**Differential capacitance manometer, 100 Torr**

**Who needs it and why**
- Vacuum process engineers need the pressure difference between a process line and a clean, dry reference, whatever the gas.
- Volume: 1,000 a year.

**Performance**
- 0-100 Torr (13.3 kPa) gives 0-10 VDC, within 0.25% of reading.
- Settled within 3 hours of switching on, indoors at 15-40 °C.
- Either port may see 310 kPa absolute with the other at vacuum. Zero and span must hold afterwards.
- Helium leak below 1e-9 mbar l/s.
- Only corrosion-resistant metal meets the process gas.
- Pipe forces and uneven mounting must not disturb the reading.

**Must fit**
- Two opposed, in-line plain tube ports, 12.7 mm outside, each with at least 25 mm free for a fitting.
- Four 8 mm mounting holes on 171.5 x 101.6 mm, the longer pitch along the ports.
- 115 VAC through an earthed NEMA 5-15P plug, 12 W at most.
- Signal connector: MIL-C-5015, shell 14S, 7 contacts.

**Size and handling**
- At most 250 mm over the ports, 210 mm deep and 125 mm high, without cables; 4 kg at most.
- Survives 10 g handling shocks.

**Use and service**
- A technician reaches the zero adjustment with one screwdriver. Nothing comes loose and no live part is in reach.
- The fuse is changed from outside.
- A contaminated sensor is exchanged without cutting a tube or wire.

**Our shop**
- We machine, form sheet, weld, coat, clean for vacuum and assemble electronics. Suppliers cast, mould, forge, stamp, sinter and extrude, and make ceramics, glass seals, springs, cables and catalogue parts.

---

**Where the electrodes can live**

Full scale is only 13.3 kPa, yet the same sensor must survive 310 kPa from either side. The moving plate has to be soft over a short stroke and then land on something solid.

An electrode on each side of the plate would give a large signal, but it would put ceramic and metallising in the process gas. I put both electrodes on the reference side: a 20 mm centre disc and a ring from 30 to 36 mm, of nearly equal area. The plate bows most in the middle, so the centre's capacitance rises more than the ring's. A change of gap with heat moves both alike.

**A plate that moves 0.04 mm**

A flat plate 0.34 mm thick would give the stroke I want, but its zero would depend on how flat it stays after welding. A bow of 0.01 mm is already a quarter of the stroke. A stretched foil pulls itself flat.

The foil is full-hard nickel alloy 625, 0.15 mm thick, over a 40 mm opening. At 200 MPa its tension is 30 N/mm, so the stroke is Pa²/4T = 0.0133 x 20² / (4 x 30) = 0.044 mm. That is under a third of the 0.15 mm gap. The foil is stretched to an estimated 265 MPa in a fixture, because the ring gives when the fixture lets go. It is cut at 80 mm to leave a margin to grip, seam welded to the ring, then trimmed to 52 mm.

The gap is the ring's 3 mm shoulder less the 2.85 mm nose of the alumina electrode disc. Both faces can be ground or lapped.

**Stops on both sides**

Under process overpressure the foil lands on the disc. At 310 kPa it pushes on the disc with an estimated 155 N, and its rim carries the rest. Three nested wave springs of 90 N hold the disc down with 270 N.

In reverse the foil's edge lands on the cup's floor, 0.05 mm away. Its middle spans the 24 mm baffle seat and dips less than 0.05 + 0.31 x 12² / (4 x 30) = 0.42 mm. The baffle sits 0.8 mm down, clear of it. The baffle's holes lie outside the tube's 11 mm bore, so particles have no straight path to the foil.

**Holding 45 °C**

Correcting for temperature electronically would need every gauge mapped over the room's range. I keep the capsule at 45 °C instead, in an aluminium shell with a 6 W foil heater, a thermistor and a 70 °C cut-out, wrapped in 5 mm of foam. Foam and its air film pass about 0.10 W/K and the process tube 0.05 W/K, so a 15 °C room takes 4.5 W.

**A rigid sensor in a shorter box**

The welded sensor is 220.5 mm long and the box is 149.4 mm inside. Welding a tube on inside the box would prevent bench leak testing and make exchange impossible. So the side walls have 35 mm holes. The sensor goes in tilted, reference tube first, is lowered level and slides back into the other hole. Two 56 mm collars cover the holes.

Clamping both tubes would let a twisted mounting plate bend the capsule. Only the process tube is pinched. The reference tube slides and tilts in an O-ring, squeezed from 2 to 1.65 mm. Each collar floats 1 mm on its screws to line up with its tube.

**A box opened by one screw**

The mounting holes lie 85.75 mm from the centre. A 152.4 mm square box leaves 9.55 mm from its wall to each hole centre, and two welded feet carry the holes. Box and lid are 1.5 mm steel; 2 mm would add about 0.5 kg and almost use up the mass limit. A cast box would need tooling that 1,000 a year does not justify.

Loose lid screws could fall on the boards. A hinge and one clamp avoid that: 2.5 turns of an M5 screw lift the clamp 2 mm, it swings aside, and the screw stays in its nut. The rim sinks 2.7 mm into an 8 mm foam gasket.

**Mains below, hands above**

The cord, fuse, terminal strip and transformer sit low. The supply bracket's shelf and the signal board, on 50 mm standoffs, cover them. The boards above carry only low voltage, and the zero and span trimmers stand on top of the signal board. The fuse holder and cord bushing sit in the 2 mm bracket behind a window in the wall, so the supply is built and wired on the bench. Lid and bracket have their own earth leads.

**Making and buying**

- Box, lid, hinge leaves, clamp and brackets are laser cut and bent; feet, baffle, thrust ring and oven cap are only cut. Each has one thickness. Holes stay clear of the bends, except the clamp's, which is drilled after bending. Clinch nuts, posts and studs give the threads.
- Cup, ring, cover, collars and oven shell are turned. The foil's seats are lapped, and thin lips at the tube welds match the tube's wall.
- The tubes are turned from drawn tube. The foam is die cut, except the sleeve, which is sawn from extruded tube.
- Transformer, heater, wave springs, glass feedthroughs, trimmers, connectors, cord and fasteners are bought.

**Order of assembly**

1. Weld the process tube and baffle into the cup and lap its rim. Weld the foil to its ring, then to the cup.
2. Stack disc, thrust ring and springs. The cover's 4 mm spigot enters before any spring is pressed. Weld, clean and leak test.
3. Add bridge board, oven, foam and collars; put the sensor in the box.
4. Fit the bench-built supply, then terminals, cord, signal board and connector.
5. Bond and hang the lid; test earth and insulation, then calibrate.

**Check against the brief**

- Output within 0.25% of reading: to be tested; I estimate 0.13%.
- Settling in 3 hours: to be tested. Heating about 340 J/K by 30 K takes 28 minutes at 6 W before losses.
- 15-40 °C: missed at 40 °C. At 40 °C only 5 K is left below the oven's setting, and the electronics warm the box too: up to 5.75 W over about 0.1 m² at 10 W/m²K gives 6 K at the walls, and the air inside is warmer still. The setting must rise clear of that air, but 55 °C would take the heater's full 6 W in a 15 °C room. So the foam must be thicker too, by an amount to be worked out.
- 310 kPa with zero and span kept: missed in reverse. I estimate 420 MPa at the foil's seam at two atmospheres, where the welded alloy yields at 414-490 MPa. Bending falls with the root of the pressure, so one atmosphere gives about 200 + 220/√2 = 356 MPa; zero and span must be checked after more than one atmosphere. The cup's floor must stop the foil sooner than at 0.05 mm, at a depth to be worked out; dirt will then block it more easily. The process side is still to be tested.
- Leak rate: to be tested on every sensor.
- Process gas meets only nickel alloy: met.
- Pipe and mounting forces: to be tested. A push or twist on the reference tube passes through the capsule to the process collar; how far that shifts the reading must be worked out before release.
- Ports: met, 12.7 mm with 36.8 and 31.3 mm free, where 25 mm is asked.
- Mounting holes, plug and signal connector: met, with 8 mm holes on 171.5 x 101.6 mm, the longer pitch along the ports, a NEMA 5-15P and a 14S shell with 7 contacts.
- 12 W: to be tested. The heater's 0.25 A and the signal board's 0.05 A at 25 V take 7.5 W, which leaves 4.5 W for the supply board and the transformer's losses.
- Size: met with the lid shut, 220.5 x 187.1 x 110.2 mm against 250 x 210 x 125 mm.
- 4 kg: met by sum, about 3.4 kg: sheet steel 1.8, sensor with oven and collars 0.9, transformer 0.33, the rest 0.35.
- 10 g shocks: to be tested.
- Zero access: to be tested. With the lid open the trimmers are reached from above, but one screwdriver must fit both them and the clamp screw: a blade thin enough for their 0.6 mm slots must also turn the screw, whose slot is about twice as wide. If no blade does both, the clamp screw needs a narrower slot.
- Nothing comes loose: missed. Nothing stops the clamp screw at 2.5 turns, and after about 8.6 it leaves its nut. Its tip needs a stop.
- No live part in reach: to be tested with a test finger, lid open. The terminals are recessed in their housing and the fuse tags sleeved.
- Outside fuse and sensor exchange: met. The fuse's cap is outside the wall; the sensor's collars unscrew from the walls and its leads unplug. For an exchange, the cord, supply, signal board and connector come out first.

Two more weak spots. The lid's edge is only 3.65 mm inside the mounting hole centres, so the gauge is bolted down with its lid open. The cord ships coiled to inner radii of 10-14 mm, tighter than the usual 19 mm. Coil it to 19 mm or more to spare the mains insulation; the carton grows.

None of these changes is in the model that follows. Next:

1. Load trial cups in reverse to 310 kPa; release waits for this.
2. Measure the box's air in a 40 °C room; release waits for this too.
3. Pack a gauge with the wider hank; release waits for this too.
4. Work out how far a push or twist on the reference tube shifts the reading, then test it; release waits for this too.

design.py (build123d, millimetres) builds the pieces and their assembly, and ends with product, the parts list, where each made piece names the folder of its shop programs. Its other words: bodies: what moves as one, the first standing still; joins: how the copies of a body hold; joints: a tree, each at 0 in the pose drawn; after: joints that move first; holds_by: the pair that keeps a setting, or hand, or load; stops: copies that meet at the end of a range; springs: their two ends; order: each copy with the way it comes from, and how far; show: about six seconds of the product at work; comes_out: pulls right out; in_place: wound, tied or threaded where it sits; yearly: how many are made in a year; spec: the ratings, loads, sizes and flows of such a product; turn: leaves its place by turning; harnesses: wires and cables with their ends, holds and runs, cut to length. Part 1 of 2:

FILE: design.py
"""Differential capacitance manometer: 100 Torr, 115 VAC in, 0-10 VDC out, in a hinged steel box."""
from math import asin, cos, degrees, radians, sin, tan

from build123d import *


UP = (Align.CENTER, Align.CENTER, Align.MIN)
DOWN = (Align.CENTER, Align.CENTER, Align.MAX)
CLEAR = {2.5: 2.9, 3: 3.4, 4: 4.5, 5: 5.5}  # clearance holes
CLINCH = {3: (4.2, 6.3, 1.5), 4: (5.4, 7.9, 2), 5: (6.4, 8.7, 2)}  # self-clinching nuts: hole, body, height

# Box, feet, lid
T, BEND_R = 1.5, 1.5
OUT_R = BEND_R + T
PLATE = 2  # clamp and brackets, bent to a radius of one thickness
WRAP, SEAM = 5, 0.2  # corner seams are drawn as folded, before they are welded and dressed
BOX, BOX_H = 152.4, 101.2
WALL = BOX / 2
INSIDE = WALL - T
FOOT_T, FOOT_L, FOOT_OUT, FOOT_LAP, FOOT_R = 2, 126, 19, 16, 8
MOUNT_X, MOUNT_Y, MOUNT_D = 171.5, 101.6, 8
FLOOR_Z = FOOT_T + T
LID, LID_H, LID_TOP, LIP_R = 164.2, 15.5, 110, 2
LIP_L, LIP_Y, RELIEF_W, RELIEF_H = 116, 87.8, 1.5, 4  # reliefs beside the lip
LIP_Z = LID_TOP - LID_H + T
GASKET, GASKET_W, GASKET_T, GASKET_R = 156, 12, 8, 2  # drawn free; the rim sinks 2.7 into it, 34%
LABEL_L, LABEL_W, LABEL_T, LABEL_R = 78, 32, 0.2, 1

# Hinge
KNUCKLES, KNUCKLE, KNUCKLE_GAP, CURL = 12, 13, 0.5, 290
LEAF_T, CURL_R, NOTCH, BOX_LEAF_W, LID_LEAF_W = 0.8, 1.2, 3.5, 11.5, 19
PIN_D, PEEN_D, PEEN_H = 2.2, 3, 0.8
SWAGE, SWAGE_ANGLE = 0.4, 8  # the box leaf holds the knuckles off the wall
HINGE_L = KNUCKLES * KNUCKLE
HINGE_Y, HINGE_Z, LID_OPEN = -WALL - SWAGE - LEAF_T - CURL_R, 85, 162

# Lid clamp
CLAMP_X, CLAMP_Y, CLAMP_Z = -10, 97.5, 82
CLAMP_L, CLAMP_HEEL, CLAMP_TOE, CLAMP_WEB, CLAMP_LEAN, CLAMP_R = 32, 7, 13.8, 5, 15, 3  # from the screw; the toe laps the lip by 4.1, and by 1.2 when tipped on a slack screw
CLAMP_LIFT, CLAMP_SWING = 2, 190
BRACKET_W, BRACKET_H, BRACKET_R = 35, 16, 6
BRACKET_OUT = CLAMP_Y + CLAMP_HEEL + 0.5 - WALL

# Ports
PORT_Y, PORT_Z, PORT_HOLE, PORT_PCD = 30, 64, 35, 46  # the wide holes let the welded sensor in at a slant
FLOAT_HOLE = 7  # each collar floats 1 on its screws and lines up with its tube
TUBE_D, TUBE_WALL, TUBE_LEAD = 12.7, 0.85, 0.3  # 1/2 in tube end for a compression fitting or quick coupling
TUBE_BORE = TUBE_D - 2 * TUBE_WALL
PROCESS_TIP, REFERENCE_TIP = -113, 107.5
NECK_FIT, TUBE_FIT = 12.8, 12.74  # the bonded bore; the weld sockets and the pinch collar's bore
COLLAR_D, COLLAR_T, BOSS_D, BOSS_H, BOSS_R = 56, 5, 17, 1.5, 1
GUIDE_BORE, GLAND_D, GLAND_W, GLAND_Z = 13.2, 16, 2.65, 1  # the reference tube slides and tilts in an O-ring, so the box cannot strain the capsule
O_RING_ID, O_RING_CORD = 12.5, 2
HUB_D, HUB_TOP, CROSS_SLIT, SLIT, STRAP_WEB = 30, 16, 1.5, 2.5, 3  # pinch hub; its strap hinges on the web
PINCH_X, PINCH_Z, PINCH_SEAT, PINCH_BORE = 10.5, 11.3, 5, 7.6

# Capsule: z runs along the tubes from the foil's process face
CAPSULE_D, FREE_D, FOIL_T, GAP = 52, 40, 0.15, 0.15  # full-hard foil at 200 MPa: it bows 0.04 at 100 Torr, and lands on the disc under overpressure
FOIL_BLANK, FOIL_SEAM = 80, 41  # the foil is stretched by its margin, seam welded to the tension ring, then trimmed
CUP_H, CHAMBER_D, CHAMBER, PLENUM_D, PLENUM = 8, 48, 0.05, 21, 3  # the chamber's floor must stop the foil in reverse before its seam, which the weld has softened, takes a set; 0.05 is too deep for that
BAFFLE_D, BAFFLE_T, BAFFLE_SEAT, BAFFLE_PCD, BAFFLE_HOLE, BAFFLE_HOLES = 23.9, 1, 24, 17, 2.5, 8
BAFFLE_SINK = 0.8  # baffle and welds stay clear of the foil, which dips 0.3 at 310 kPa in reverse
TREPAN_D, TREPAN_W, TREPAN_DEEP, TUBE_STOP = 16.8, 2, 1, 0.5  # a weld lip as thin as the tube, with a stop for the tube's end
RING_BORE, SHOULDER, LEAD_IN = 47, 3, 0.4  # the chamfers of disc, ring and spigot clear the turned corners of R0.2
DISC_D, DISC_T = 46.9, 4
CENTRE_D, OUTER_ID, OUTER_OD, MOAT = 20, 30, 36, 0.5  # equal areas; with their strays through the ceramic 22 and 27 pF, which the bridge board balances
VENT_D, VIA_D, POCKET_W, POCKET_DEEP = 2, 1, 3.8, 1.5  # the feedthrough pins stand in the pockets and key the disc
PIN_X, VIAS_X = 14, (7, -16.5)  # feedthroughs; vias of the centre and the ring electrode
THRUST_OD, THRUST_ID, THRUST_T, WAVE_T, WAVE_H = 46.6, 39.2, 1, 0.6, 2.2
WAVES = 3  # nested, they seat the disc with 270 N; at 310 kPa the foil pushes with 155 N
COVER_T, SPIGOT_D, SPIGOT_H, EYELET_D, GLASS_D = 8, 46.9, 4, 5, 3.6  # the spigot enters before any spring is pressed
POST_Y, POST_H, POST_TAP, POST_DRILL = 19, 3, 4.3, 5.5
SPRING_WIRE, SPRING_D, SPRING_L, SPRING_FREE = 0.3, 3.2, 5.5, 7.5
TIP_D, TIP_GRIP, TIP_GRIP_L, TIP_L, TIP_HEAD, TIP_HEAD_T = 2.4, 2.64, 0.6, 5, 3.6, 1.5  # the spring's closed end grips the contact tip
LEAD_D, TIP_BORE, TIP_DEEP = 1, 1.05, 3  # the feedthrough's pin, and its hole in the tip
BAFFLE_Z = -BAFFLE_SINK - BAFFLE_T
DISC_Z = FOIL_T + SHOULDER
THRUST_Z = DISC_Z + DISC_T
COVER_Z = THRUST_Z + THRUST_T + WAVE_H + (WAVES - 1) * WAVE_T
COVER_TOP = COVER_Z + COVER_T
RING_H = COVER_Z + SPIGOT_H - FOIL_T
SPRING_Z = THRUST_Z - POCKET_DEEP
TIP_Z = SPRING_Z + SPRING_L
FOIL_X = -32.5
PROCESS_L = FOIL_X - PLENUM - TUBE_STOP - PROCESS_TIP
REFERENCE_L = REFERENCE_TIP - FOIL_X - COVER_Z - TUBE_STOP

# Oven, held at 45 C
SHELL_D, SHELL_BORE, SHELL_FLOOR, SHELL_H = 68, 56, 3, 49
SHELL_Z = -CUP_H - SHELL_FLOOR
NECK_D, NECK_H, CAP_T, CAP_HOLE, CAP_TAP, CAP_DRILL = 24, 8, 1.5, 14, 7.5, 9.5
RIM_R = (SHELL_D + SHELL_BORE) / 4
PROBE_D, PROBE_L, PROBE_HOLE = 2, 14, 2.1
HEATER_T, HEATER_L, HEATER_ARC, HEATER_BACK = 0.3, 36, 330, 2
TAIL_ANGLE, TAIL_ARC, TAIL_R, PAD_R, PAD_D, PAD_T = 150, 20, 23, 26, 3, 0.5  # the heater's tail folds onto the cap and carries two solder pads
FOAM_T, FOAM_BORE, WIRE_ROOM = 5, 12.3, 5
WIRE_R, WIRE_ANGLE, WIRE_HOLE, WIRE_SLOT = 18.5, 225, 8, 4.5  # the cap's slot lets in the finished harness, which carries the grommet
CUTOUT_AT, CUTOUT = (0, 18), (16, 7, 4)
FOAM_ID = SHELL_D + 2 * HEATER_T
CAP_Z = SHELL_Z + SHELL_H
FOAM_Z = SHELL_Z - NECK_H - FOAM_T
FOAM_L = CAP_Z + CAP_T + WIRE_ROOM + FOAM_T - FOAM_Z

# Mains entry and signal socket
WINDOW_X, ENTRY_Z, WINDOW_L, WINDOW_H, WINDOW_R = -45.5, 27, 39, 20, 1
FUSE_X, FUSE_HOLE, FUSE_FLAT = -55, 12.2, 11.4
CORD_X, CORD_D, BUSH_HOLE, BUSH_FLATS, BUSH_GROOVE, PLUG_L = -35.5, 6.2, 11.1, 10, 2.5, 34
SUPPLY_SCREWS_X, SUPPLY_SCREW_Z = (-64.5, -20), 65
SOCKET_X, SOCKET_Z, SOCKET_D, SOCKET_HOLE, SOCKET_PITCH = 54, 76, 22.2, 22.8, 23  # MIL-C-5015 shell 14S, 7/8-20
SOCKET_SCREWS = [(SOCKET_X + s * SOCKET_PITCH / 2, SOCKET_Z + s * SOCKET_PITCH / 2) for s in (1, -1)]

# Supply bracket and boards
SUPPLY_X, SUPPLY_W, SUPPLY_LOW, SHELF_Z, SHELF_END, SHELF_R = -37, 72, 10, 76, -15, 3
TRANSFORMER_Y, TRANSFORMER_PITCH, TRANSFORMER_FOOT = -34, 60, 0.8
BOARD_L, BOARD_W, BOARD_T, BOARD_R, BOARD_Y, BOARD_HOLE = 66, 52, 1.6, 2, -43, 3.2
BOARD_HOLES = [(x, y) for x in (-28.5, 28.5) for y in (-21.5, 21.5)]
SIGNAL_X, STANDOFF_L, CLINCH_POST_L = 37, 50, 10
STUD_FLANGE, LUG_Z, LUG_T, LUG_L, LUG_MID = 1, 1.6, 0.75, 17, 1.65  # each earth lug lies on a washer round its stud's flange, on bare steel
BOARD_STUDS = [(SIGNAL_X + x, BOARD_Y + y) for x, y in BOARD_HOLES]
STRIP_X, STRIP_Y, STRIP_POST_L = 44, -38, 6  # mains terminals, guarded by the signal board
STRIP_POLES, STRIP_PITCH, STRIP_L, STRIP_W, STRIP_H, STRIP_BODY, STRIP_HOLE = 3, 8, 23, 16.5, 13, 6.4, 2.7
STRIP_TUBE, STRIP_BORE, STRIP_MID, STRIP_SCREW, STRIP_HEAD, STRIP_SY = 4.4, 2.8, 3.4, 2.5, 4, 4.2
STRIP_POSTS = [(STRIP_X + s * STRIP_PITCH / 2, STRIP_Y) for s in (1, -1)]
BRIDGE_D, BRIDGE_BORE, BRIDGE_HOLE, BRIDGE_Z = 50, 15, 2.7, COVER_TOP + POST_H
SUPPLY_PLUGS = {"J1": (0, 20), "J2": (27, -9), "J3": (27, 7)}  # secondary, 15 V, oven
SIGNAL_PLUGS = {"J1": (-27, -9), "J2": (-12, 20.5), "J3": (16, 20.5)}  # 15 V, bridge, output
TRIMMERS = [(-8, -9), (8, -9)]  # zero and span, on the signal board

# What holds the wires
CLIP_D, CLIP_W, CLIP_T, CLIP_LEGS, CLIP_BEND, CLIP_HOLE, CLIP_ARM, CLIP_END = 4, 10, 1.2, 2.6, 1, 4.4, 10, 15
CLIP_X, CLIP_OFF, CLIP_STUD_L = 22, 22, 10  # a P-clip on each side of the terminal strip
CLIP_STUDS = [(CLIP_X, STRIP_Y + s * (CLIP_OFF - CLIP_ARM)) for s in (-1, 1)]
BASE_W, BASE_T, BASE_H, SADDLE_W, TUNNEL_W, TUNNEL_H = 8, 1.2, 3.2, 6, 3, 1.2  # base for a 2.5 cable tie
BASE_ARM, BASE_BOSS, BASE_RECESS, BOND_TAIL = 10, 2.4, 5, 13  # it sits on a weld stud, so nothing shows outside
TAG_W, TAG_T, TAG_L, SHRINK_D, SHRINK_BORE, SHRINK_L = 3, 1, 4.5, 4, 2.5, 10  # the fuse holder's solder tags and their sleeves
TIE_SLOT_X, TIE_SLOT_L, TIE_SLOT_W, TIE_BAR = -55, 6, 2.5, 4  # the secondary is tied under the shelf's edge

# Frames that the pieces are placed in
SENSOR = Pos(FOIL_X, PORT_Y, PORT_Z) * Rot(0, 90, 0)
COLLARS = [Pos(-s * INSIDE, PORT_Y, PORT_Z) * Rot(0, 0, 90 - 90 * s) * Location(Plane.YZ) for s in (1, -1)]
SUPPLY = Pos(SUPPLY_X, BOARD_Y, SHELF_Z - PLATE + CLINCH_POST_L)
SIGNAL = Pos(SIGNAL_X, BOARD_Y, FLOOR_Z + STANDOFF_L)
TRANSFORMER = Pos(SUPPLY_X, TRANSFORMER_Y, SHELF_Z - PLATE) * Rot(0, 180, 0)
FUSE = Pos(FUSE_X, -INSIDE, ENTRY_Z) * Rot(90, 0, 0)
FUSE_TAGS = [Location((x, 0, -29), (180, 0, 90)) for x in (0, 5)]  # tips of the end and the side tag; both pass the holder's nut
BUSH = Pos(CORD_X, -INSIDE, ENTRY_Z) * Rot(90, 0, 0)
STRIP = Pos(STRIP_X, STRIP_Y, FOOT_T + STRIP_POST_L)
SOCKET = Pos(SOCKET_X, INSIDE, SOCKET_Z) * Rot(-90, 0, 0)
EARTHS = [Pos(CLIP_X, STRIP_Y, FLOOR_Z) * Rot(0, 0, 180), Pos(37, -INSIDE, 80) * Rot(-90, 0, 0),  # the cord's own stud and the bonding stud
          Pos(-14, PLATE - INSIDE, 30) * Rot(-90, 0, 0), Pos(14, -56, LID_TOP - T) * Rot(180, 0, -40)]  # on supply bracket and lid
LUGS = [earth * Pos(0, 0, LUG_Z) for earth in EARTHS] + [EARTHS[1] * Pos(0, 0, LUG_Z + LUG_T) * Rot(0, 0, 90)]  # the bonding stud takes two
LUG_TOPS = [LUGS[k] * Pos(0, 0, LUG_T) for k in (0, 4, 2, 3)]
CLIPS = [Pos(CLIP_X, STRIP_Y + s * CLIP_OFF, FLOOR_Z) * Rot(0, 0, -90 * s) for s in (-1, 1)]
BASES = [Pos(INSIDE, -54, 80) * Rot(0, -90, 0), EARTHS[3] * Pos(LUG_L + BOND_TAIL, 0) * Rot(0, 0, -90)]  # they keep the lid bond's flexing off its crimps
PLUG = Location(Plane((97, -100.5, 11), x_dir=(0, 0, -1), z_dir=(-1, 0, 0)))
TIE, TIE_R = (12, -103, 15), 9  # it squeezes the seven strands of the hank by 0.3


def polar(r, angle):
    return r * cos(radians(angle)), r * sin(radians(angle))


COLLAR_HOLES = [polar(PORT_PCD / 2, a) for a in (0, 120, 240)]
CAP_HOLES = [polar(RIM_R, a) for a in (0, 120, 240)]
WIRE_AT = polar(WIRE_R, WIRE_ANGLE)
HEATER_PADS = [polar(PAD_R, TAIL_ANGLE + s * TAIL_ARC / 4) for s in (-1, 1)]


def bent(*middle, t=T):
    """Section of the sheet, bent along its middle line."""
    with BuildSketch() as section:
        with BuildLine():
            FilletPolyline(*middle, radius=t * (BEND_R / T + 0.5))
        trace(line_width=t)
    return section.sketch


def turned(*profile):
    """Body of revolution from its (diameter, z) corners."""
    with BuildPart() as body:
        with BuildSketch(Plane.XZ):
            Polygon(*[(d / 2, z) for d, z in profile], align=None)
        revolve(axis=Axis.Z)
    return body.part


def annulus(outer, inner, height):
    return turned((inner, 0), (outer, 0), (outer, height), (inner, height))


def tray(size, height):
    """Square pan; the front and back walls wrap round the corners and butt against the side walls for welding."""
    flat, mid = size / 2 - OUT_R, size / 2 - T / 2
    seam, above = flat - WRAP, OUT_R + SEAM
    with BuildPart() as pan:
        with BuildSketch(Plane.YZ):
            add(bent((-mid, height), (-mid, T / 2), (mid, T / 2), (mid, height)))
        extrude(amount=flat, both=True)
        with BuildSketch(Plane.XZ):
            add(bent((-mid, height), (-mid, T / 2), (mid, T / 2), (mid, height)))
        extrude(amount=flat, both=True)
        with Locations((0, seam - SEAM, OUT_R), Location((0, SEAM - seam, OUT_R), (0, 0, 180))):
            Box(size, WRAP + SEAM, height, align=(Align.CENTER, Align.MIN, Align.MIN), mode=Mode.SUBTRACT)
        with BuildSketch(Plane.XY.offset(above)):
            with PolarLocations(0, 2):
                add(bent((-mid, seam), (-mid, mid), (mid, mid), (mid, seam)))
        extrude(amount=height - above)
    return pan.part


def make_box():
    with BuildPart() as box:
        with Locations((0, 0, FOOT_T)):
            add(tray(BOX, BOX_H))
        with BuildSketch(*[Plane(collar) for collar in COLLARS]):
            Circle(PORT_HOLE / 2)
            with Locations(*COLLAR_HOLES):
                Circle(FLOAT_HOLE / 2)
        extrude(amount=-T, mode=Mode.SUBTRACT)
        with BuildSketch(Plane.XZ.offset(INSIDE)):  # hinge wall
            with Locations((WINDOW_X, ENTRY_Z)):
                RectangleRounded(WINDOW_L, WINDOW_H, WINDOW_R)
            with Locations(*[(x, SUPPLY_SCREW_Z) for x in SUPPLY_SCREWS_X]):
                Circle(CLEAR[4] / 2)
        extrude(amount=T, mode=Mode.SUBTRACT)
        with BuildSketch(Plane.XZ.offset(-WALL)):  # clamp wall
            with Locations((SOCKET_X, SOCKET_Z)):
                Circle(SOCKET_HOLE / 2)
            with Locations(*SOCKET_SCREWS):
                Circle(CLEAR[3] / 2)
        extrude(amount=T, mode=Mode.SUBTRACT)
        with Locations(*BOARD_STUDS):
            Hole(3 / 2)
        with Locations(*STRIP_POSTS):
            Hole(CLINCH[3][0] / 2)
        with Locations(*CLIP_STUDS):
            Hole(4 / 2)
    return box.part


def make_foot():
    with BuildPart() as foot:
        with BuildSketch() as plate:
            with Locations((-FOOT_LAP, 0)):
                Rectangle(FOOT_LAP + FOOT_OUT, FOOT_L, align=(Align.MIN, Align.CENTER))
            fillet(plate.vertices().group_by(Axis.X)[-1], FOOT_R)
            with Locations(*[(MOUNT_X / 2 - WALL, s * MOUNT_Y / 2) for s in (1, -1)]):
                Circle(MOUNT_D / 2, mode=Mode.SUBTRACT)
        extrude(amount=FOOT_T)
    return foot.part


def make_lid():
    skirt = LID / 2 - T / 2
    with BuildPart() as lid:
        add(tray(LID, LID_H))
        with Locations((0, skirt, LID_H - RELIEF_H)):
            Box(LIP_L + 2 * RELIEF_W, T, RELIEF_H, align=UP, mode=Mode.SUBTRACT)
        with BuildSketch(Plane.YZ):  # lip for the clamp
            add(bent((skirt, LID_H - RELIEF_H), (skirt, LID_H - T / 2), (LIP_Y, LID_H - T / 2)))
        extrude(amount=LIP_L / 2, both=True)
        fillet(lid.edges().filter_by(Axis.Z).group_by(Axis.Y)[-1], LIP_R)
    return lid.part


def make_gasket():
    with BuildPart() as gasket:
        with BuildSketch():
            RectangleRounded(GASKET, GASKET, GASKET_R)
            RectangleRounded(GASKET - 2 * GASKET_W, GASKET - 2 * GASKET_W, GASKET_R, mode=Mode.SUBTRACT)
        extrude(amount=GASKET_T)
    return gasket.part


def make_label():
    with BuildPart() as label:
        with BuildSketch():
            RectangleRounded(LABEL_L, LABEL_W, LABEL_R)
        extrude(amount=LABEL_T)
    return label.part


def knuckles(first):
    """From and to of every second knuckle."""
    return [(k * KNUCKLE + KNUCKLE_GAP / 2 - HINGE_L / 2, (k + 1) * KNUCKLE - KNUCKLE_GAP / 2 - HINGE_L / 2) for k in range(first, KNUCKLES, 2)]


def swage_run(swage, angle):
    """From the pin's axis to the bend that tips a leaf's knuckles up by the swage."""
    middle = CURL_R + LEAF_T / 2
    return (swage + middle - middle / cos(radians(angle))) / tan(radians(angle))


def leaf(width, first, swage=0, angle=0):
    """Hinge leaf about its pin, which runs along x; the plate lies below it, toward -y."""
    middle = CURL_R + LEAF_T / 2
    root, tangent = (-NOTCH, -middle - swage), polar(middle, angle - 90)
    with BuildPart() as part:
        with BuildSketch(*[Plane.YZ.offset(start) for start, _ in knuckles(first)]):
            with BuildLine():
                if swage:
                    FilletPolyline(root, (-swage_run(swage, angle), root[1]), tangent, radius=middle)
                else:
                    Line(root, tangent)
                CenterArc((0, 0), middle, angle - 90, CURL)
            trace(line_width=LEAF_T)
        extrude(amount=KNUCKLE - KNUCKLE_GAP)
        with Locations((0, -NOTCH, -CURL_R - swage)):
            Box(HINGE_L - KNUCKLE_GAP, width - NOTCH, LEAF_T, align=(Align.CENTER, Align.MAX, Align.MAX))
    return part.part


def make_box_leaf():
    return leaf(BOX_LEAF_W, 0, SWAGE, SWAGE_ANGLE)


def make_lid_leaf():
    return leaf(LID_LEAF_W, 1)


def make_hinge_pin():
    with BuildPart() as pin:
        Cylinder(PIN_D / 2, HINGE_L, rotation=(0, 90, 0))
        with GridLocations(HINGE_L + PEEN_H, 0, 2, 1):  # both ends are peened after fitting
            Cylinder(PEEN_D / 2, PEEN_H, rotation=(0, 90, 0))
    return pin.part


def make_clamp_bracket():
    with BuildPart() as bracket:
        with BuildSketch(Plane.YZ):
            add(bent((PLATE / 2, BRACKET_H - PLATE), (PLATE / 2, -PLATE / 2), (BRACKET_OUT, -PLATE / 2), t=PLATE))
        extrude(amount=BRACKET_W / 2, both=True)
        fillet(bracket.edges().filter_by(Axis.Z).group_by(Axis.Y)[-1], BRACKET_R)
        with Locations((CLAMP_X, CLAMP_Y - WALL, 0)):
            Hole(CLINCH[5][0] / 2)
    return bracket.part


def make_clamp():
    rise = LIP_Z - CLAMP_Z
    web, toe = -CLAMP_WEB - rise * tan(radians(CLAMP_LEAN)), rise + PLATE / 2
    with BuildPart() as clamp:
        with BuildSketch(Plane.YZ):
            add(bent((-CLAMP_TOE, toe), (-CLAMP_WEB, toe), (web, PLATE / 2), (CLAMP_HEEL, PLATE / 2), t=PLATE))
        extrude(amount=CLAMP_L / 2, both=True)
        ends = clamp.edges().filter_by(Axis.Z).group_by(Axis.Y)
        fillet(ends[0] + ends[-1], CLAMP_R)
        with Locations((CLAMP_X, 0)):
            Cylinder(CLEAR[5] / 2, PLATE, align=UP, mode=Mode.SUBTRACT)
    return clamp.part


def port_tube(length):
    with BuildPart() as tube:
        add(annulus(TUBE_D, TUBE_BORE, length))
        chamfer(tube.edges().filter_by(GeomType.CIRCLE).group_by(SortBy.RADIUS)[-1], TUBE_LEAD)
    return tube.part


def make_port_tube():
    return port_tube(PROCESS_L)


def make_reference_tube():
    return port_tube(REFERENCE_L)


def collar_plate(bore):
    with BuildPart() as plate:
        add(turned((bore, -BOSS_H), (BOSS_D, -BOSS_H), (BOSS_D, 0), (COLLAR_D, 0), (COLLAR_D, COLLAR_T), (bore, COLLAR_T)))
        fillet(plate.edges().group_by(Axis.Z)[0].sort_by(SortBy.RADIUS)[-1], BOSS_R)
        with Locations(*COLLAR_HOLES):
            Hole(5 / 2)
    return plate.part


def make_guide_collar():
    with BuildPart() as collar:
        add(collar_plate(GUIDE_BORE))
        with Locations((0, 0, GLAND_Z)):
            Cylinder(GLAND_D / 2, GLAND_W, align=UP, mode=Mode.SUBTRACT)
    return collar.part


def make_collar():
    with BuildPart() as collar:
        add(collar_plate(TUBE_FIT))
        add(annulus(HUB_D, TUBE_FIT, HUB_TOP))
        with Locations((0, 0, COLLAR_T)):  # frees the upper half of the hub as a strap
            Box(HUB_D, HUB_D, CROSS_SLIT, align=(Align.CENTER, Align.MIN, Align.MIN), mode=Mode.SUBTRACT)
        with BuildSketch(Plane.XY.offset(COLLAR_T + CROSS_SLIT)):
            with Locations((STRAP_WEB, SLIT / 2)):
                SlotOverall(HUB_D, SLIT)
        extrude(amount=HUB_TOP, mode=Mode.SUBTRACT)
        with Locations(Location((PINCH_X, PINCH_SEAT, PINCH_Z), (-90, 0, 0))):
            Cylinder(PINCH_BORE / 2, HUB_D, align=UP, mode=Mode.SUBTRACT)
            Cylinder(CLEAR[4] / 2, PINCH_SEAT, align=DOWN, mode=Mode.SUBTRACT)
            Hole(4 / 2)
    return collar.part


def trepan():
    return annulus(TREPAN_D + TREPAN_W, TREPAN_D - TREPAN_W, TREPAN_DEEP)


CUP_BORE = [(CHAMBER_D, 0), (CHAMBER_D, -CHAMBER), (BAFFLE_SEAT, -CHAMBER), (BAFFLE_SEAT, BAFFLE_Z), (PLENUM_D, BAFFLE_Z), (PLENUM_D, -PLENUM), (TUBE_BORE, -PLENUM)]


def tube_socket(lip, mouth):
    stop = lip + (TUBE_STOP if mouth > lip else -TUBE_STOP)
    return [(TUBE_BORE, stop), (TUBE_FIT, stop), (TUBE_FIT, mouth)]


def make_process_cup():
    with BuildPart() as cup:
        add(turned(*CUP_BORE, *tube_socket(-PLENUM, -CUP_H), (CAPSULE_D, -CUP_H), (CAPSULE_D, 0)))
        with Locations((0, 0, -PLENUM - TREPAN_DEEP)):
            add(trepan(), mode=Mode.SUBTRACT)
    return cup.part


def make_baffle():
    with BuildPart() as baffle:
        Cylinder(BAFFLE_D / 2, BAFFLE_T, align=UP)
        with PolarLocations(BAFFLE_PCD / 2, BAFFLE_HOLES):  # out of the tube's line of sight
            Hole(BAFFLE_HOLE / 2)
    return baffle.part


def make_diaphragm():
    with BuildPart() as foil:
        Cylinder(CAPSULE_D / 2, FOIL_T, align=UP)
    return foil.part


def make_tension_ring():
    return turned((FREE_D, 0), (CAPSULE_D, 0), (CAPSULE_D, RING_H), (RING_BORE + 2 * LEAD_IN, RING_H),
                  (RING_BORE, RING_H - LEAD_IN), (RING_BORE, SHOULDER), (FREE_D, SHOULDER))


def make_electrode_disc(stock=0):
    """Both lands are metallised, and each is joined by its via to a metallised spring pocket in the back."""
    face, nose, rim = GAP - SHOULDER, OUTER_OD + 2 * stock, DISC_D + 2 * stock
    with BuildPart() as disc:
        add(turned((0, face - stock), (CENTRE_D, face - stock), (CENTRE_D, face + MOAT), (OUTER_ID, face + MOAT), (OUTER_ID, face - stock),
                   (nose, face - stock), (nose, -stock), (rim - 2 * LEAD_IN, -stock), (rim, LEAD_IN - stock), (rim, DISC_T), (0, DISC_T)))
        with BuildSketch(Plane.XY.offset(DISC_T)):
            for pin, via in zip((PIN_X, -PIN_X), VIAS_X):
                with Locations(((pin + via) / 2, 0)):
                    SlotCenterToCenter(abs(pin - via), POCKET_W)
        extrude(amount=-POCKET_DEEP, mode=Mode.SUBTRACT)
        with Locations(*[(x, 0) for x in VIAS_X]):
            Hole(VIA_D / 2)
        with PolarLocations((CENTRE_D + OUTER_ID) / 4, 2, start_angle=90):  # let the reference gas into the gap
            Hole(VENT_D / 2)
    return disc.part


def make_thrust_ring():
    return annulus(THRUST_OD, THRUST_ID, THRUST_T)


def make_contact_spring():
    return annulus(SPRING_D, SPRING_D - 2 * SPRING_WIRE, SPRING_L)


TIP_OUTSIDE = [(TIP_D - 2 * LEAD_IN, -TIP_L), (TIP_D, LEAD_IN - TIP_L), (TIP_D, -2 * TIP_GRIP_L), (TIP_GRIP, -TIP_GRIP_L), (TIP_GRIP, 0), (TIP_HEAD, 0), (TIP_HEAD, TIP_HEAD_T)]


def make_contact_tip():
    return turned((0, -TIP_L), *TIP_OUTSIDE, (TIP_BORE, TIP_HEAD_T), (TIP_BORE, TIP_HEAD_T - TIP_DEEP), (0, TIP_HEAD_T - TIP_DEEP))


COVER_OUTSIDE = [(SPIGOT_D - 2 * LEAD_IN, 0), (SPIGOT_D, LEAD_IN), (SPIGOT_D, SPIGOT_H), (CAPSULE_D, SPIGOT_H), (CAPSULE_D, COVER_T)]


def make_reference_cover():
    with BuildPart() as cover:
        add(turned((TUBE_BORE, 0), *COVER_OUTSIDE, *reversed(tube_socket(0, COVER_T))))
        add(trepan(), mode=Mode.SUBTRACT)
        with PolarLocations(PIN_X, 2):
            Hole(EYELET_D / 2)
        with Locations((0, POST_Y, COVER_T), (0, -POST_Y, COVER_T)):
            Hole(2.5 / 2, POST_TAP)
            Hole(2.05 / 2, POST_DRILL)
    return cover.part


def make_thermal_shell():
    with BuildPart() as shell:
        add(turned((NECK_FIT, -NECK_H), (NECK_D, -NECK_H), (NECK_D, 0), (SHELL_D, 0), (SHELL_D, SHELL_H),
                   (SHELL_BORE, SHELL_H), (SHELL_BORE, SHELL_FLOOR), (NECK_FIT, SHELL_FLOOR)))
        with Locations((0, 0, SHELL_H)):
            with Locations(*CAP_HOLES):
                Hole(2.5 / 2, CAP_TAP)
                Hole(2.05 / 2, CAP_DRILL)
            with Locations((-RIM_R, 0)):
                Hole(PROBE_HOLE / 2, PROBE_L)
    return shell.part


def make_shell_cap():
    with BuildPart() as cap:
        Cylinder(SHELL_D / 2, CAP_T, align=UP)
        Hole(CAP_HOLE / 2)
        with Locations(WIRE_AT):
            Hole(WIRE_HOLE / 2)
            Box(SHELL_D / 2, WIRE_SLOT, CAP_T, rotation=(0, 0, WIRE_ANGLE), align=(Align.MIN, Align.CENTER, Align.MIN), mode=Mode.SUBTRACT)
        with Locations(*CAP_HOLES, (-RIM_R, 0)):
            Hole(CLEAR[2.5] / 2)
    return cap.part


def make_foam_sleeve():
    return annulus(FOAM_ID + 2 * FOAM_T, FOAM_ID, FOAM_L)


def make_foam_pad():
    return annulus(FOAM_ID, FOAM_BORE, FOAM_T)


def make_foam_half_pad():
    """Two of these close the oven round the tube; the leads lie in the slot between them while the guide collar is pushed up."""
    with BuildPart() as pad:
        add(make_foam_pad())
        with Locations((WIRE_R, 0)):
            Hole(WIRE_SLOT / 2)
            Box(FOAM_ID / 2, WIRE_SLOT, FOAM_T, align=(Align.MIN, Align.CENTER, Align.MIN), mode=Mode.SUBTRACT)
        split(bisect_by=Plane.ZX)
    return pad.part


SHELF_HOLES = [(SUPPLY_X + x, BOARD_Y + y) for x, y in BOARD_HOLES] + [(SUPPLY_X + s * TRANSFORMER_PITCH / 2, TRANSFORMER_Y) for s in (1, -1)]


def make_supply_bracket():
    leg, shelf = PLATE / 2 - INSIDE, SHELF_Z - PLATE / 2
    with BuildPart() as bracket:
        with BuildSketch(Plane.YZ.offset(SUPPLY_X)):
            add(bent((leg, SUPPLY_LOW), (leg, shelf), (SHELF_END, shelf), t=PLATE))
        extrude(amount=SUPPLY_W / 2, both=True)
        fillet(bracket.edges().filter_by(Axis.Z).group_by(Axis.Y)[-1], SHELF_R)
        with BuildSketch(Plane.XZ.offset(INSIDE)):
            for x, d, flats in ((FUSE_X, FUSE_HOLE, FUSE_FLAT), (CORD_X, BUSH_HOLE, BUSH_FLATS)):
                with Locations((x, ENTRY_Z)):
                    add(double_d(d, flats))
            with Locations(*[(x, SUPPLY_SCREW_Z) for x in SUPPLY_SCREWS_X]):
                Circle(CLINCH[4][0] / 2)
        extrude(amount=-PLATE, mode=Mode.SUBTRACT)
        with Locations(*SHELF_HOLES):
            Hole(CLINCH[3][0] / 2)
        with BuildSketch(Plane.XY.offset(SHELF_Z)):
            add(tie_slot())
        extrude(amount=-PLATE, mode=Mode.SUBTRACT)
    return bracket.part


def tie_slot():
    with BuildSketch() as slot:
        with Locations((TIE_SLOT_X, SHELF_END - TIE_BAR - TIE_SLOT_W / 2)):
            SlotOverall(TIE_SLOT_L, TIE_SLOT_W)
    return slot.sketch


def double_d(d, flats):
    with BuildSketch() as hole:
        Circle(d / 2)
        Rectangle(d, flats, mode=Mode.INTERSECT)
    return hole.sketch


def make_supply_board():
    with BuildPart() as board:
        with BuildSketch():
            RectangleRounded(BOARD_L, BOARD_W, BOARD_R)
            with Locations(*BOARD_HOLES):
                Circle(BOARD_HOLE / 2, mode=Mode.SUBTRACT)
        extrude(amount=BOARD_T)
    return board.part


def make_signal_board():
    return make_supply_board()


def make_bridge_board():
    with BuildPart() as board:
        add(annulus(BRIDGE_D, BRIDGE_BORE, BOARD_T))
        with PolarLocations(POST_Y, 2, start_angle=90):
            Hole(BRIDGE_HOLE / 2)
        with PolarLocations(PIN_X, 2):
            Hole(1.2 / 2)
    return board.part


# Bought parts
def make_pan_screw(d, length, slotted=False):
    head, high = {2.5: (5, 2.1), 3: (5.6, 2.4), 4: (8, 3.1), 5: (9.5, 3 if slotted else 3.7)}[d]
    with BuildPart() as screw:
        Cylinder(head / 2, high, align=UP)
        fillet(screw.edges().group_by(Axis.Z)[-1], 0.55 * high)
        Cylinder(d / 2, length, align=DOWN)
        with Locations((0, 0, high)):
            for turn in (0,) if slotted else (0, 90):
                Box(head if slotted else d, d / 5, high, rotation=(0, 0, turn), mode=Mode.SUBTRACT)
    return screw.part


def make_pinch_screw():
    with BuildPart() as screw:
        add(turned((0, -14), (4, -14), (4, 0), (7, 0), (7, 4), (0, 4)))
        with BuildSketch(Plane.XY.offset(4)):
            RegularPolygon(1.5, 6, major_radius=False)
        extrude(amount=-2.2, mode=Mode.SUBTRACT)
    return screw.part


def make_hexagon(flats, bore, height):
    """Nut or standoff."""
    with BuildPart() as nut:
        with BuildSketch():
            RegularPolygon(flats / 2, 6, major_radius=False)
            Circle(bore / 2, mode=Mode.SUBTRACT)
        extrude(amount=height)
    return nut.part


def make_clinch_nut(d):
    shank, body, high = CLINCH[d]
    return turned((d, -0.9), (shank, -0.9), (shank, 0), (body, 0), (body, high), (d, high))


def make_clinch_stud(d, length):
    with BuildPart() as stud:
        Cylinder(d / 2, length, align=UP)
    return stud.part


def make_weld_stud(d, length):
    return turned((0, 0), (d + 1.5, 0), (d + 1.5, STUD_FLANGE), (d, STUD_FLANGE), (d, length), (0, length))


def make_wave_spring():
    rise = (WAVE_H - WAVE_T) / 2
    rims = [Edge.make_spline([(*polar(d / 2, a), rise + rise * cos(radians(3 * a))) for a in range(0, 360, 10)], periodic=True) for d in (THRUST_ID, THRUST_OD)]
    with BuildPart() as spring:
        extrude(Face.make_surface_from_curves(*rims), amount=WAVE_T, dir=(0, 0, 1))
    return spring.part


def make_feedthrough_eyelet():
    return turned((3, -4), (EYELET_D, -4), (EYELET_D, 0), (7, 0), (7, 0.5), (3, 0.5), (3, 0), (GLASS_D, 0), (GLASS_D, -3.5), (3, -3.5))


def make_feedthrough_pin():
    inner, outer = TIP_Z + TIP_HEAD_T - TIP_DEEP - COVER_TOP, POST_H + BOARD_T + 1
    return turned((0, inner), (LEAD_D, inner), (LEAD_D, outer), (0, outer))


def make_o_ring():
    with BuildPart() as ring:
        Torus((O_RING_ID + O_RING_CORD) / 2, O_RING_CORD / 2)
    return ring.part


def make_heater():
    fold = HEATER_L + HEATER_BACK + CAP_T
    with BuildPart() as heater:
        with BuildSketch(Plane.XZ.rotated((0, 0, -HEATER_ARC / 2))):
            with Locations((SHELL_D / 2, 0)):
                Rectangle(HEATER_T, HEATER_L, align=Align.MIN)
        revolve(axis=Axis.Z, revolution_arc=HEATER_ARC)
        with BuildSketch(Plane.XZ.rotated((0, 0, TAIL_ANGLE - TAIL_ARC / 2))):
            with Locations((SHELL_D / 2 + HEATER_T, fold + HEATER_T)):
                Rectangle(HEATER_T, fold + HEATER_T - HEATER_L, align=Align.MAX)
                Rectangle(SHELL_D / 2 + HEATER_T - TAIL_R, HEATER_T, align=Align.MAX)
        revolve(axis=Axis.Z, revolution_arc=TAIL_ARC)
        with Locations(*[(x, y, fold + HEATER_T) for x, y in HEATER_PADS]):
            Cylinder(PAD_D / 2, PAD_T, align=UP)
    return heater.part


def make_grommet():
    inner, outer = -1.8, CAP_T + 1.8
    return turned((5, inner), (12, inner), (12, 0), (WIRE_HOLE, 0), (WIRE_HOLE, CAP_T), (12, CAP_T), (12, outer), (5, outer))


def make_thermistor():
    with BuildPart() as probe:
        Cylinder(PROBE_D / 2, PROBE_L + CAP_T, align=UP)
    return probe.part


def make_cutout():
    with BuildPart() as cutout:
        Box(*CUTOUT, align=UP)
        fillet(cutout.edges().filter_by(Axis.X), 1)
    return cutout.part


def make_transformer():
    with BuildPart() as transformer:
        Box(70, 14, TRANSFORMER_FOOT, align=UP)
        with GridLocations(TRANSFORMER_PITCH, 0, 2, 1):
            Hole(CLEAR[3] / 2)
        Box(50, 22, 42, align=UP)  # EI 48 core in its frame
        with BuildSketch(Plane.XY.offset(9)):
            RectangleRounded(31, 36, 6)  # split bobbin
        extrude(amount=24)
    return transformer.part


def make_trimmer():
    with BuildPart() as trimmer:
        Box(9.5, 4.8, 10, align=UP)
        with Locations((3.5, 0, 10)):
            Cylinder(1.1, 1.5, align=UP)
        with Locations((3.5, 0, 11.5)):
            Box(3, 0.6, 1.2, mode=Mode.SUBTRACT)
    return trimmer.part


def make_fuse_holder():
    with BuildPart() as holder:
        add(turned((0, -24), (10.5, -24), (10.5, -10), (12, -10), (12, 0), (17, 0), (17, 5), (11.5, 5), (11.5, 1), (8, 1), (8, -6), (0, -6)))
        with Locations((0, FUSE_FLAT / 2 + 0.9, 0), (0, -FUSE_FLAT / 2 - 0.9, 0)):
            Box(12, 2, 10, align=DOWN, mode=Mode.SUBTRACT)
        with Locations(*FUSE_TAGS):
            Box(TAG_W, TAG_T, 11, align=DOWN)
    return holder.part


def make_tag_sleeve():
    """As shrunk onto a tag, its solder joint and the wire."""
    with BuildPart() as sleeve:
        with Locations((0, 0, -TAG_L)):
            add(annulus(SHRINK_D, SHRINK_BORE, SHRINK_L))
        Box(TAG_W, TAG_T, TAG_L, align=DOWN, mode=Mode.SUBTRACT)
    return sleeve.part


def make_fuse_cap():
    with BuildPart() as cap:
        add(turned((0, -6), (8, -6), (8, 0), (10.5, 0), (10.5, 4.5), (0, 4.5)))
        with Locations((0, 0, 4.5)):
            Box(8, 1.2, 2, mode=Mode.SUBTRACT)
    return cap.part


def make_cord_bushing():
    with BuildPart() as bushing:
        add(turned((CORD_D, -9), (BUSH_HOLE - 1.8, -9), (BUSH_HOLE + 1, -BUSH_GROOVE), (BUSH_HOLE - 0.2, -BUSH_GROOVE), (BUSH_HOLE - 0.2, 0), (CORD_D, 0)))
        Box(20, BUSH_FLATS - 0.2, 20, mode=Mode.INTERSECT)
        with BuildSketch():
            add(double_d(14.1, 12.4))
            Circle(CORD_D / 2, mode=Mode.SUBTRACT)
        extrude(amount=6)
        fillet(bushing.faces().sort_by(Axis.Z)[-1].outer_wire().edges(), 0.8)
    return bushing.part


def make_strip_housing():
    with BuildPart() as housing:
        with BuildSketch():
            Rectangle(STRIP_L - 2, STRIP_HOLE + 2.4)  # the web that joins the poles
        extrude(amount=2.5)
        with GridLocations(STRIP_PITCH, 1, STRIP_POLES, 1):
            Box(STRIP_PITCH - 1, STRIP_W, STRIP_BODY, align=UP)
            with Locations((0, -STRIP_SY), (0, STRIP_SY)):
                Cylinder(STRIP_HEAD / 2 + 1.05, STRIP_H, align=UP)
        with GridLocations(STRIP_PITCH, 1, STRIP_POLES - 1, 1):
            Cylinder(STRIP_HOLE / 2, 3 * STRIP_H, mode=Mode.SUBTRACT)  # for the fixing screws, whose heads sit between the towers
        with GridLocations(STRIP_PITCH, 1, STRIP_POLES, 1):
            with Locations(Location((0, 0, STRIP_MID), (90, 0, 0))):
                Cylinder(STRIP_TUBE / 2 + 0.03, STRIP_W + 1, mode=Mode.SUBTRACT)
            with Locations((0, -STRIP_SY, STRIP_MID), (0, STRIP_SY, STRIP_MID)):
                Cylinder(STRIP_SCREW / 2 + 0.5, STRIP_H, align=UP, mode=Mode.SUBTRACT)
            with Locations((0, -STRIP_SY, STRIP_MID + STRIP_TUBE / 2), (0, STRIP_SY, STRIP_MID + STRIP_TUBE / 2)):
                Cylinder(STRIP_HEAD / 2 + 0.25, STRIP_H, align=UP, mode=Mode.SUBTRACT)  # room for the head to come down
    return housing.part


def make_strip_tubes():
    with BuildPart() as tubes:
        with GridLocations(STRIP_PITCH, 1, STRIP_POLES, 1):
            with Locations(Location((0, 0, STRIP_MID), (90, 0, 0))):
                Cylinder(STRIP_TUBE / 2, STRIP_W - 4)
                Cylinder(STRIP_BORE / 2, STRIP_W, mode=Mode.SUBTRACT)
            with Locations((0, -STRIP_SY, STRIP_MID), (0, STRIP_SY, STRIP_MID)):
                Cylinder(STRIP_SCREW / 2 + 0.03, STRIP_H, align=UP, mode=Mode.SUBTRACT)
    return tubes.part


def make_strip_screws():
    tip = STRIP_MID + STRIP_BORE / 2
    with BuildPart() as screws:
        with GridLocations(STRIP_PITCH, 1, STRIP_POLES, 1):
            with Locations((0, -STRIP_SY, tip), (0, STRIP_SY, tip)):
                Cylinder(STRIP_SCREW / 2, STRIP_H - 1.5 - tip, align=UP)
            with Locations((0, -STRIP_SY, STRIP_H - 1.5), (0, STRIP_SY, STRIP_H - 1.5)):
                Cylinder(STRIP_HEAD / 2, 0.7 * STRIP_SCREW, align=DOWN)
                Box(STRIP_HEAD + 1, 0.8, 1.8, mode=Mode.SUBTRACT)
    return screws.part


def make_earth_lug():
    with BuildPart() as lug:
        Cylinder(4, LUG_T, align=UP)
        Box(8, 2.8, LUG_T, align=(Align.MIN, Align.CENTER, Align.MIN))
        Hole(4.3 / 2)
        with Locations(Location((LUG_L, 0, LUG_MID), (0, -90, 0))):
            add(annulus(4.3, 1.8, 10))
    return lug.part


def make_wire_clip():
    """P-clip, drawn shut; the wires run along y."""
    loop, knee, high, upper = (CLIP_D + CLIP_T) / 2, CLIP_BEND + CLIP_T / 2, CLIP_D / 2 + CLIP_T, CLIP_LEGS - CLIP_T / 2
    fall = degrees(asin((high - upper - knee) / (loop + knee)))
    heel = (loop + knee) * cos(radians(fall))
    with BuildPart() as clip:
        with BuildSketch(Plane.XZ):
            with BuildLine():
                Line((CLIP_END, CLIP_T / 2), (0, CLIP_T / 2))
                CenterArc((0, high), loop, -90, -270 - fall)
                CenterArc((heel, upper + knee), knee, 180 - fall, 90 + fall)
                Line((heel, upper), (CLIP_END, upper))
            trace(line_width=CLIP_T)
        extrude(amount=CLIP_W / 2, both=True)
        fillet(clip.edges().filter_by(Axis.Z).group_by(Axis.X)[-1], 0.4 * CLIP_W)
        with Locations((CLIP_ARM, 0)):
            Hole(CLIP_HOLE / 2)
    return clip.part

def make_tie_base():
    with BuildPart() as base:
        with BuildSketch():
            SlotCenterPoint((BASE_ARM / 2, 0), (-SADDLE_W / 4, 0), BASE_W)
        extrude(amount=BASE_T)
        Box(SADDLE_W, SADDLE_W, BASE_H, align=UP)
        with Locations((0, 0, BASE_T)):  # the tie passes along x, the wires along y
            Box(SADDLE_W, TUNNEL_W, TUNNEL_H, align=UP, mode=Mode.SUBTRACT)
        with Locations((BASE_ARM, 0)):
            Cylinder(BASE_W / 2 - 0.5, BASE_BOSS, align=UP)
            Cylinder(BASE_RECESS / 2, BASE_T, align=UP, mode=Mode.SUBTRACT)  # clears the stud's flange
            Hole(CLEAR[3] / 2)
    return base.part


def make_socket_shell():
    with BuildPart() as shell:
        with BuildSketch():
            RectangleRounded(30.2, 30.2, 3)
            with GridLocations(SOCKET_PITCH, SOCKET_PITCH, 2, 2):
                Circle(3.1 / 2, mode=Mode.SUBTRACT)
        extrude(amount=-3)
        add(turned((0, -10), (19, -10), (19, 0), (SOCKET_D, 0), (SOCKET_D, 13.5), (SOCKET_D - 1.5, 14.3), (0, 14.3)))
        for k in range(7):  # coupling thread
            with Locations((0, 0, 5 + 1.27 * k)):
                add(turned((SOCKET_D, -0.5), (SOCKET_D, 0.5), (SOCKET_D - 1.2, 0)), mode=Mode.SUBTRACT)
        Cylinder(17.5 / 2, 15, align=UP, mode=Mode.SUBTRACT)
        Hole(14 / 2)
    return shell.part


def make_socket_insert():
    contacts = [(0, 0), *[polar(4.2, a) for a in range(0, 360, 60)]]
    with BuildPart() as insert:
        add(turned((0, -10), (14, -10), (14, 13.5), (0, 13.5)))
        with Locations(*[(x, y, 13.5) for x, y in contacts]):
            Hole(0.9, 8)
        with Locations(*[(x, y, -10) for x, y in contacts]):
            Cylinder(1.1, 4, align=DOWN)  # solder cups
    return insert.part


def make_plug_body():
    with BuildPart() as body:
        for z, side in ((0, 22), (10, 22), (22, 12)):
            with BuildSketch(Plane.XY.offset(z)):
                RectangleRounded(side, side, 0.25 * side)
        loft(ruled=True)
        Cylinder(4.1, PLUG_L, align=UP)
        for k in range(3):  # ribs of the bend relief
            with Locations((0, 0, 23.6 + 4 * k)):
                Cylinder(5.4 - 0.3 * k, 2.4, align=UP)
    return body.part


def make_plug_contacts():  # NEMA 5-15P
    with BuildPart() as contacts:
        with GridLocations(12.7, 0, 2, 1):
            Box(1.5, 6.35, 17.5, align=DOWN)
        with Locations(Location((0, 0, -11.7), (0, 90, 0))):
            Hole(1.6)
        with Locations((0, -11.9)):
            Cylinder(4.75 / 2, 20.6, align=DOWN)
        fillet(contacts.faces().sort_by(Axis.Z)[0].edges(), 1.9)
    return contacts.part


def make_cord_tie():
    with BuildPart() as tie:
        with BuildSketch(Plane.YZ):
            Circle(TIE_R + 0.5)
            Circle(TIE_R, mode=Mode.SUBTRACT)
        extrude(amount=2, both=True)
        with Locations(Rot(-45, 0, 0) * Pos(0, 0, TIE_R) * Rot(0, -30, 0)):  # twisted ends
            Cylinder(1.1, 11, align=UP)
    return tie.part


def at(frame, x=0, y=0, z=0):
    return tuple((frame * Pos(x, y, z)).position)


def earthing(k, *more_lugs):
    return [f"Earth washer-{k}", *[f"Earth lug-{n}" for n in (k, *more_lugs)], f"Toothed washer-{k}", f"Earth nut-{k}"]


def copies(name, count, first=1):
    return [f"{name}-{k}" for k in range(first, first + count)]


def put(names, way, travel):
    return {"put": names if isinstance(names, list) else [names], "from": way, "travel": travel}


def made(folder, material, finish, **more):
    return {"folder": folder, "material": material, "finish": finish, **more}


def bought(name, material, finish, grams, **more):
    return {"bought": name, "material": material, "finish": finish, "grams": grams, **more}


def thread(male, d, pitch, start, end, x=0, y=0):
    return {"male": male, "d": d, "pitch": pitch, "from": [x, y, start], "to": [x, y, end]}


if __name__ == "__main__":
    hinge = Pos(0, HINGE_Y, HINGE_Z)
    clamp = Pos(CLAMP_X, CLAMP_Y, CLAMP_Z)
    port_screws = [collar * Pos(x, y, -T) * Rot(180, 0, 0) for collar in COLLARS for x, y in COLLAR_HOLES]
    wall_screws = [Pos(x, -WALL, SUPPLY_SCREW_Z) * Rot(90, 0, 0) for x in SUPPLY_SCREWS_X]
    pins = [SENSOR * Pos(s * PIN_X, 0) for s in (1, -1)]
    posts = [SENSOR * Pos(0, s * POST_Y) for s in (1, -1)]
    feet = [TRANSFORMER * Pos(s * TRANSFORMER_PITCH / 2, 0) for s in (1, -1)]
    assembly = Compound(children=[
        make_box(),  # Box-1
        *[Rot(0, 0, a) * Pos(WALL, 0) * make_foot() for a in (0, 180)],  # Foot
        Pos(0, 0, LID_TOP) * Rot(0, 180, 0) * make_lid(),  # Lid-1
        Pos(0, 0, LID_TOP - T - GASKET_T) * make_gasket(),  # Gasket-1
        Pos(0, 0, LID_TOP) * make_label(),  # Label-1
        hinge * Rot(90, 0, 0) * make_box_leaf(),  # Box leaf-1
        hinge * Rot(-90, 0, 0) * make_lid_leaf(),  # Lid leaf-1
        hinge * make_hinge_pin(),  # Hinge pin-1
        Pos(0, WALL, CLAMP_Z) * make_clamp_bracket(),  # Clamp bracket-1
        clamp * Pos(0, 0, -PLATE) * Rot(180, 0, 0) * make_clinch_nut(5),  # Clamp nut-1
        Pos(0, CLAMP_Y, CLAMP_Z) * make_clamp(),  # Clamp-1
        clamp * Pos(0, 0, PLATE) * make_pan_screw(5, 10, slotted=True),  # Clamp screw-1
        SENSOR * Pos(0, 0, PROCESS_TIP - FOIL_X) * make_port_tube(),  # Port tube-1
        SENSOR * Pos(0, 0, COVER_Z + TUBE_STOP) * make_reference_tube(),  # Reference tube-1
        COLLARS[0] * make_collar(),  # Collar-1
        COLLARS[0] * Pos(PINCH_X, PINCH_SEAT, PINCH_Z) * Rot(-90, 0, 0) * make_pinch_screw(),  # Pinch screw-1
        COLLARS[1] * make_guide_collar(),  # Guide collar-1
        COLLARS[1] * Pos(0, 0, GLAND_Z + GLAND_W / 2) * make_o_ring(),  # Guide ring-1
        *[place * annulus(10, 5.3, 1) for place in port_screws],  # Collar washer
        *[place * Pos(0, 0, 1) * make_pan_screw(5, 8) for place in port_screws],  # Collar screw
        SENSOR * make_process_cup(),  # Process cup-1
        SENSOR * Pos(0, 0, BAFFLE_Z) * make_baffle(),  # Baffle-1
        SENSOR * make_diaphragm(),  # Diaphragm-1
        SENSOR * Pos(0, 0, FOIL_T) * make_tension_ring(),  # Tension ring-1
        SENSOR * Pos(0, 0, DISC_Z) * make_electrode_disc(),  # Electrode disc-1
        SENSOR * Pos(0, 0, THRUST_Z) * make_thrust_ring(),  # Thrust ring-1
        *[SENSOR * Pos(0, 0, THRUST_Z + THRUST_T + k * WAVE_T) * make_wave_spring() for k in range(WAVES)],  # Wave spring
        SENSOR * Pos(0, 0, COVER_Z) * make_reference_cover(),  # Reference cover-1
        *[pin * Pos(0, 0, TIP_Z) * make_contact_tip() for pin in pins],  # Contact tip
        *[pin * Pos(0, 0, SPRING_Z) * make_contact_spring() for pin in pins],  # Contact spring
        *[pin * Pos(0, 0, COVER_TOP) * make_feedthrough_eyelet() for pin in pins],  # Feedthrough eyelet
        *[pin * Pos(0, 0, COVER_TOP - 3.5) * annulus(GLASS_D, LEAD_D, 3.5) for pin in pins],  # Feedthrough glass
        *[pin * Pos(0, 0, COVER_TOP) * make_feedthrough_pin() for pin in pins],  # Feedthrough pin
        *[post * Pos(0, 0, COVER_TOP) * annulus(5, 2.7, POST_H) for post in posts],  # Board spacer
        SENSOR * Pos(0, 0, BRIDGE_Z) * make_bridge_board(),  # Bridge board-1
        *[post * Pos(0, 0, BRIDGE_Z + BOARD_T) * make_pan_screw(2.5, 8) for post in posts],  # Bridge screw
        SENSOR * Pos(0, 0, SHELL_Z) * make_thermal_shell(),  # Thermal shell-1
        SENSOR * Pos(0, 0, CAP_Z) * make_shell_cap(),  # Shell cap-1
        SENSOR * Pos(*WIRE_AT, CAP_Z) * make_grommet(),  # Grommet-1
        *[SENSOR * Pos(x, y, CAP_Z + CAP_T) * make_pan_screw(2.5, 8) for x, y in CAP_HOLES],  # Cap screw
        SENSOR * Pos(0, 0, CAP_Z - HEATER_L - HEATER_BACK) * make_heater(),  # Heater-1
        SENSOR * Pos(-RIM_R, 0, CAP_Z - PROBE_L) * make_thermistor(),  # Thermistor-1
        SENSOR * Pos(*CUTOUT_AT, CAP_Z + CAP_T) * make_cutout(),  # Thermal cut-out-1
        SENSOR * Pos(0, 0, FOAM_Z) * make_foam_sleeve(),  # Foam sleeve-1
        SENSOR * Pos(0, 0, FOAM_Z) * make_foam_pad(),  # Foam pad-1
        *[SENSOR * Pos(0, 0, FOAM_Z + FOAM_L - z) * Rot(0, 0, WIRE_ANGLE) * Rot(a, 0, 0) * make_foam_half_pad() for z, a in ((FOAM_T, 0), (0, 180))],  # Foam half pad
        make_supply_bracket(),  # Supply bracket-1
        *[place * Pos(0, 0, -T - PLATE) * Rot(180, 0, 0) * make_clinch_nut(4) for place in wall_screws],  # Supply nut
        *[place * annulus(9, 4.3, 0.8) for place in wall_screws],  # Supply washer
        *[place * Pos(0, 0, 0.8) * make_pan_screw(4, 8) for place in wall_screws],  # Supply screw
        TRANSFORMER * make_transformer(),  # Transformer-1
        *[foot * Pos(0, 0, -PLATE) * Rot(180, 0, 0) * make_clinch_nut(3) for foot in feet],  # Transformer nut
        *[foot * Pos(0, 0, TRANSFORMER_FOOT) * make_pan_screw(3, 6) for foot in feet],  # Transformer screw
        *[SUPPLY * Pos(x, y, -CLINCH_POST_L) * annulus(CLINCH[3][0], 3, CLINCH_POST_L) for x, y in BOARD_HOLES],  # Supply post
        SUPPLY * make_supply_board(),  # Supply board-1
        *[Pos(x, y, FOOT_T) * make_clinch_stud(3, 8) for x, y in BOARD_STUDS],  # Board stud
        *[SIGNAL * Pos(x, y, -STANDOFF_L) * make_hexagon(5.5, 3, STANDOFF_L) for x, y in BOARD_HOLES],  # Standoff
        SIGNAL * make_signal_board(),  # Signal board-1
        *[SIGNAL * Pos(x, y, BOARD_T) * make_trimmer() for x, y in TRIMMERS],  # Trimmer
        *[board * Pos(x, y, BOARD_T) * make_pan_screw(3, 6) for board in (SUPPLY, SIGNAL) for x, y in BOARD_HOLES],  # Board screw
        FUSE * make_fuse_holder(),  # Fuse holder-1
        FUSE * Pos(0, 0, 1) * make_fuse_cap(),  # Fuse cap-1
        FUSE * Pos(0, 0, -PLATE - 3) * make_hexagon(15, 12, 3),  # Fuse holder nut-1
        *[FUSE * tag * make_tag_sleeve() for tag in FUSE_TAGS],  # Tag sleeve
        BUSH * make_cord_bushing(),  # Cord bushing-1
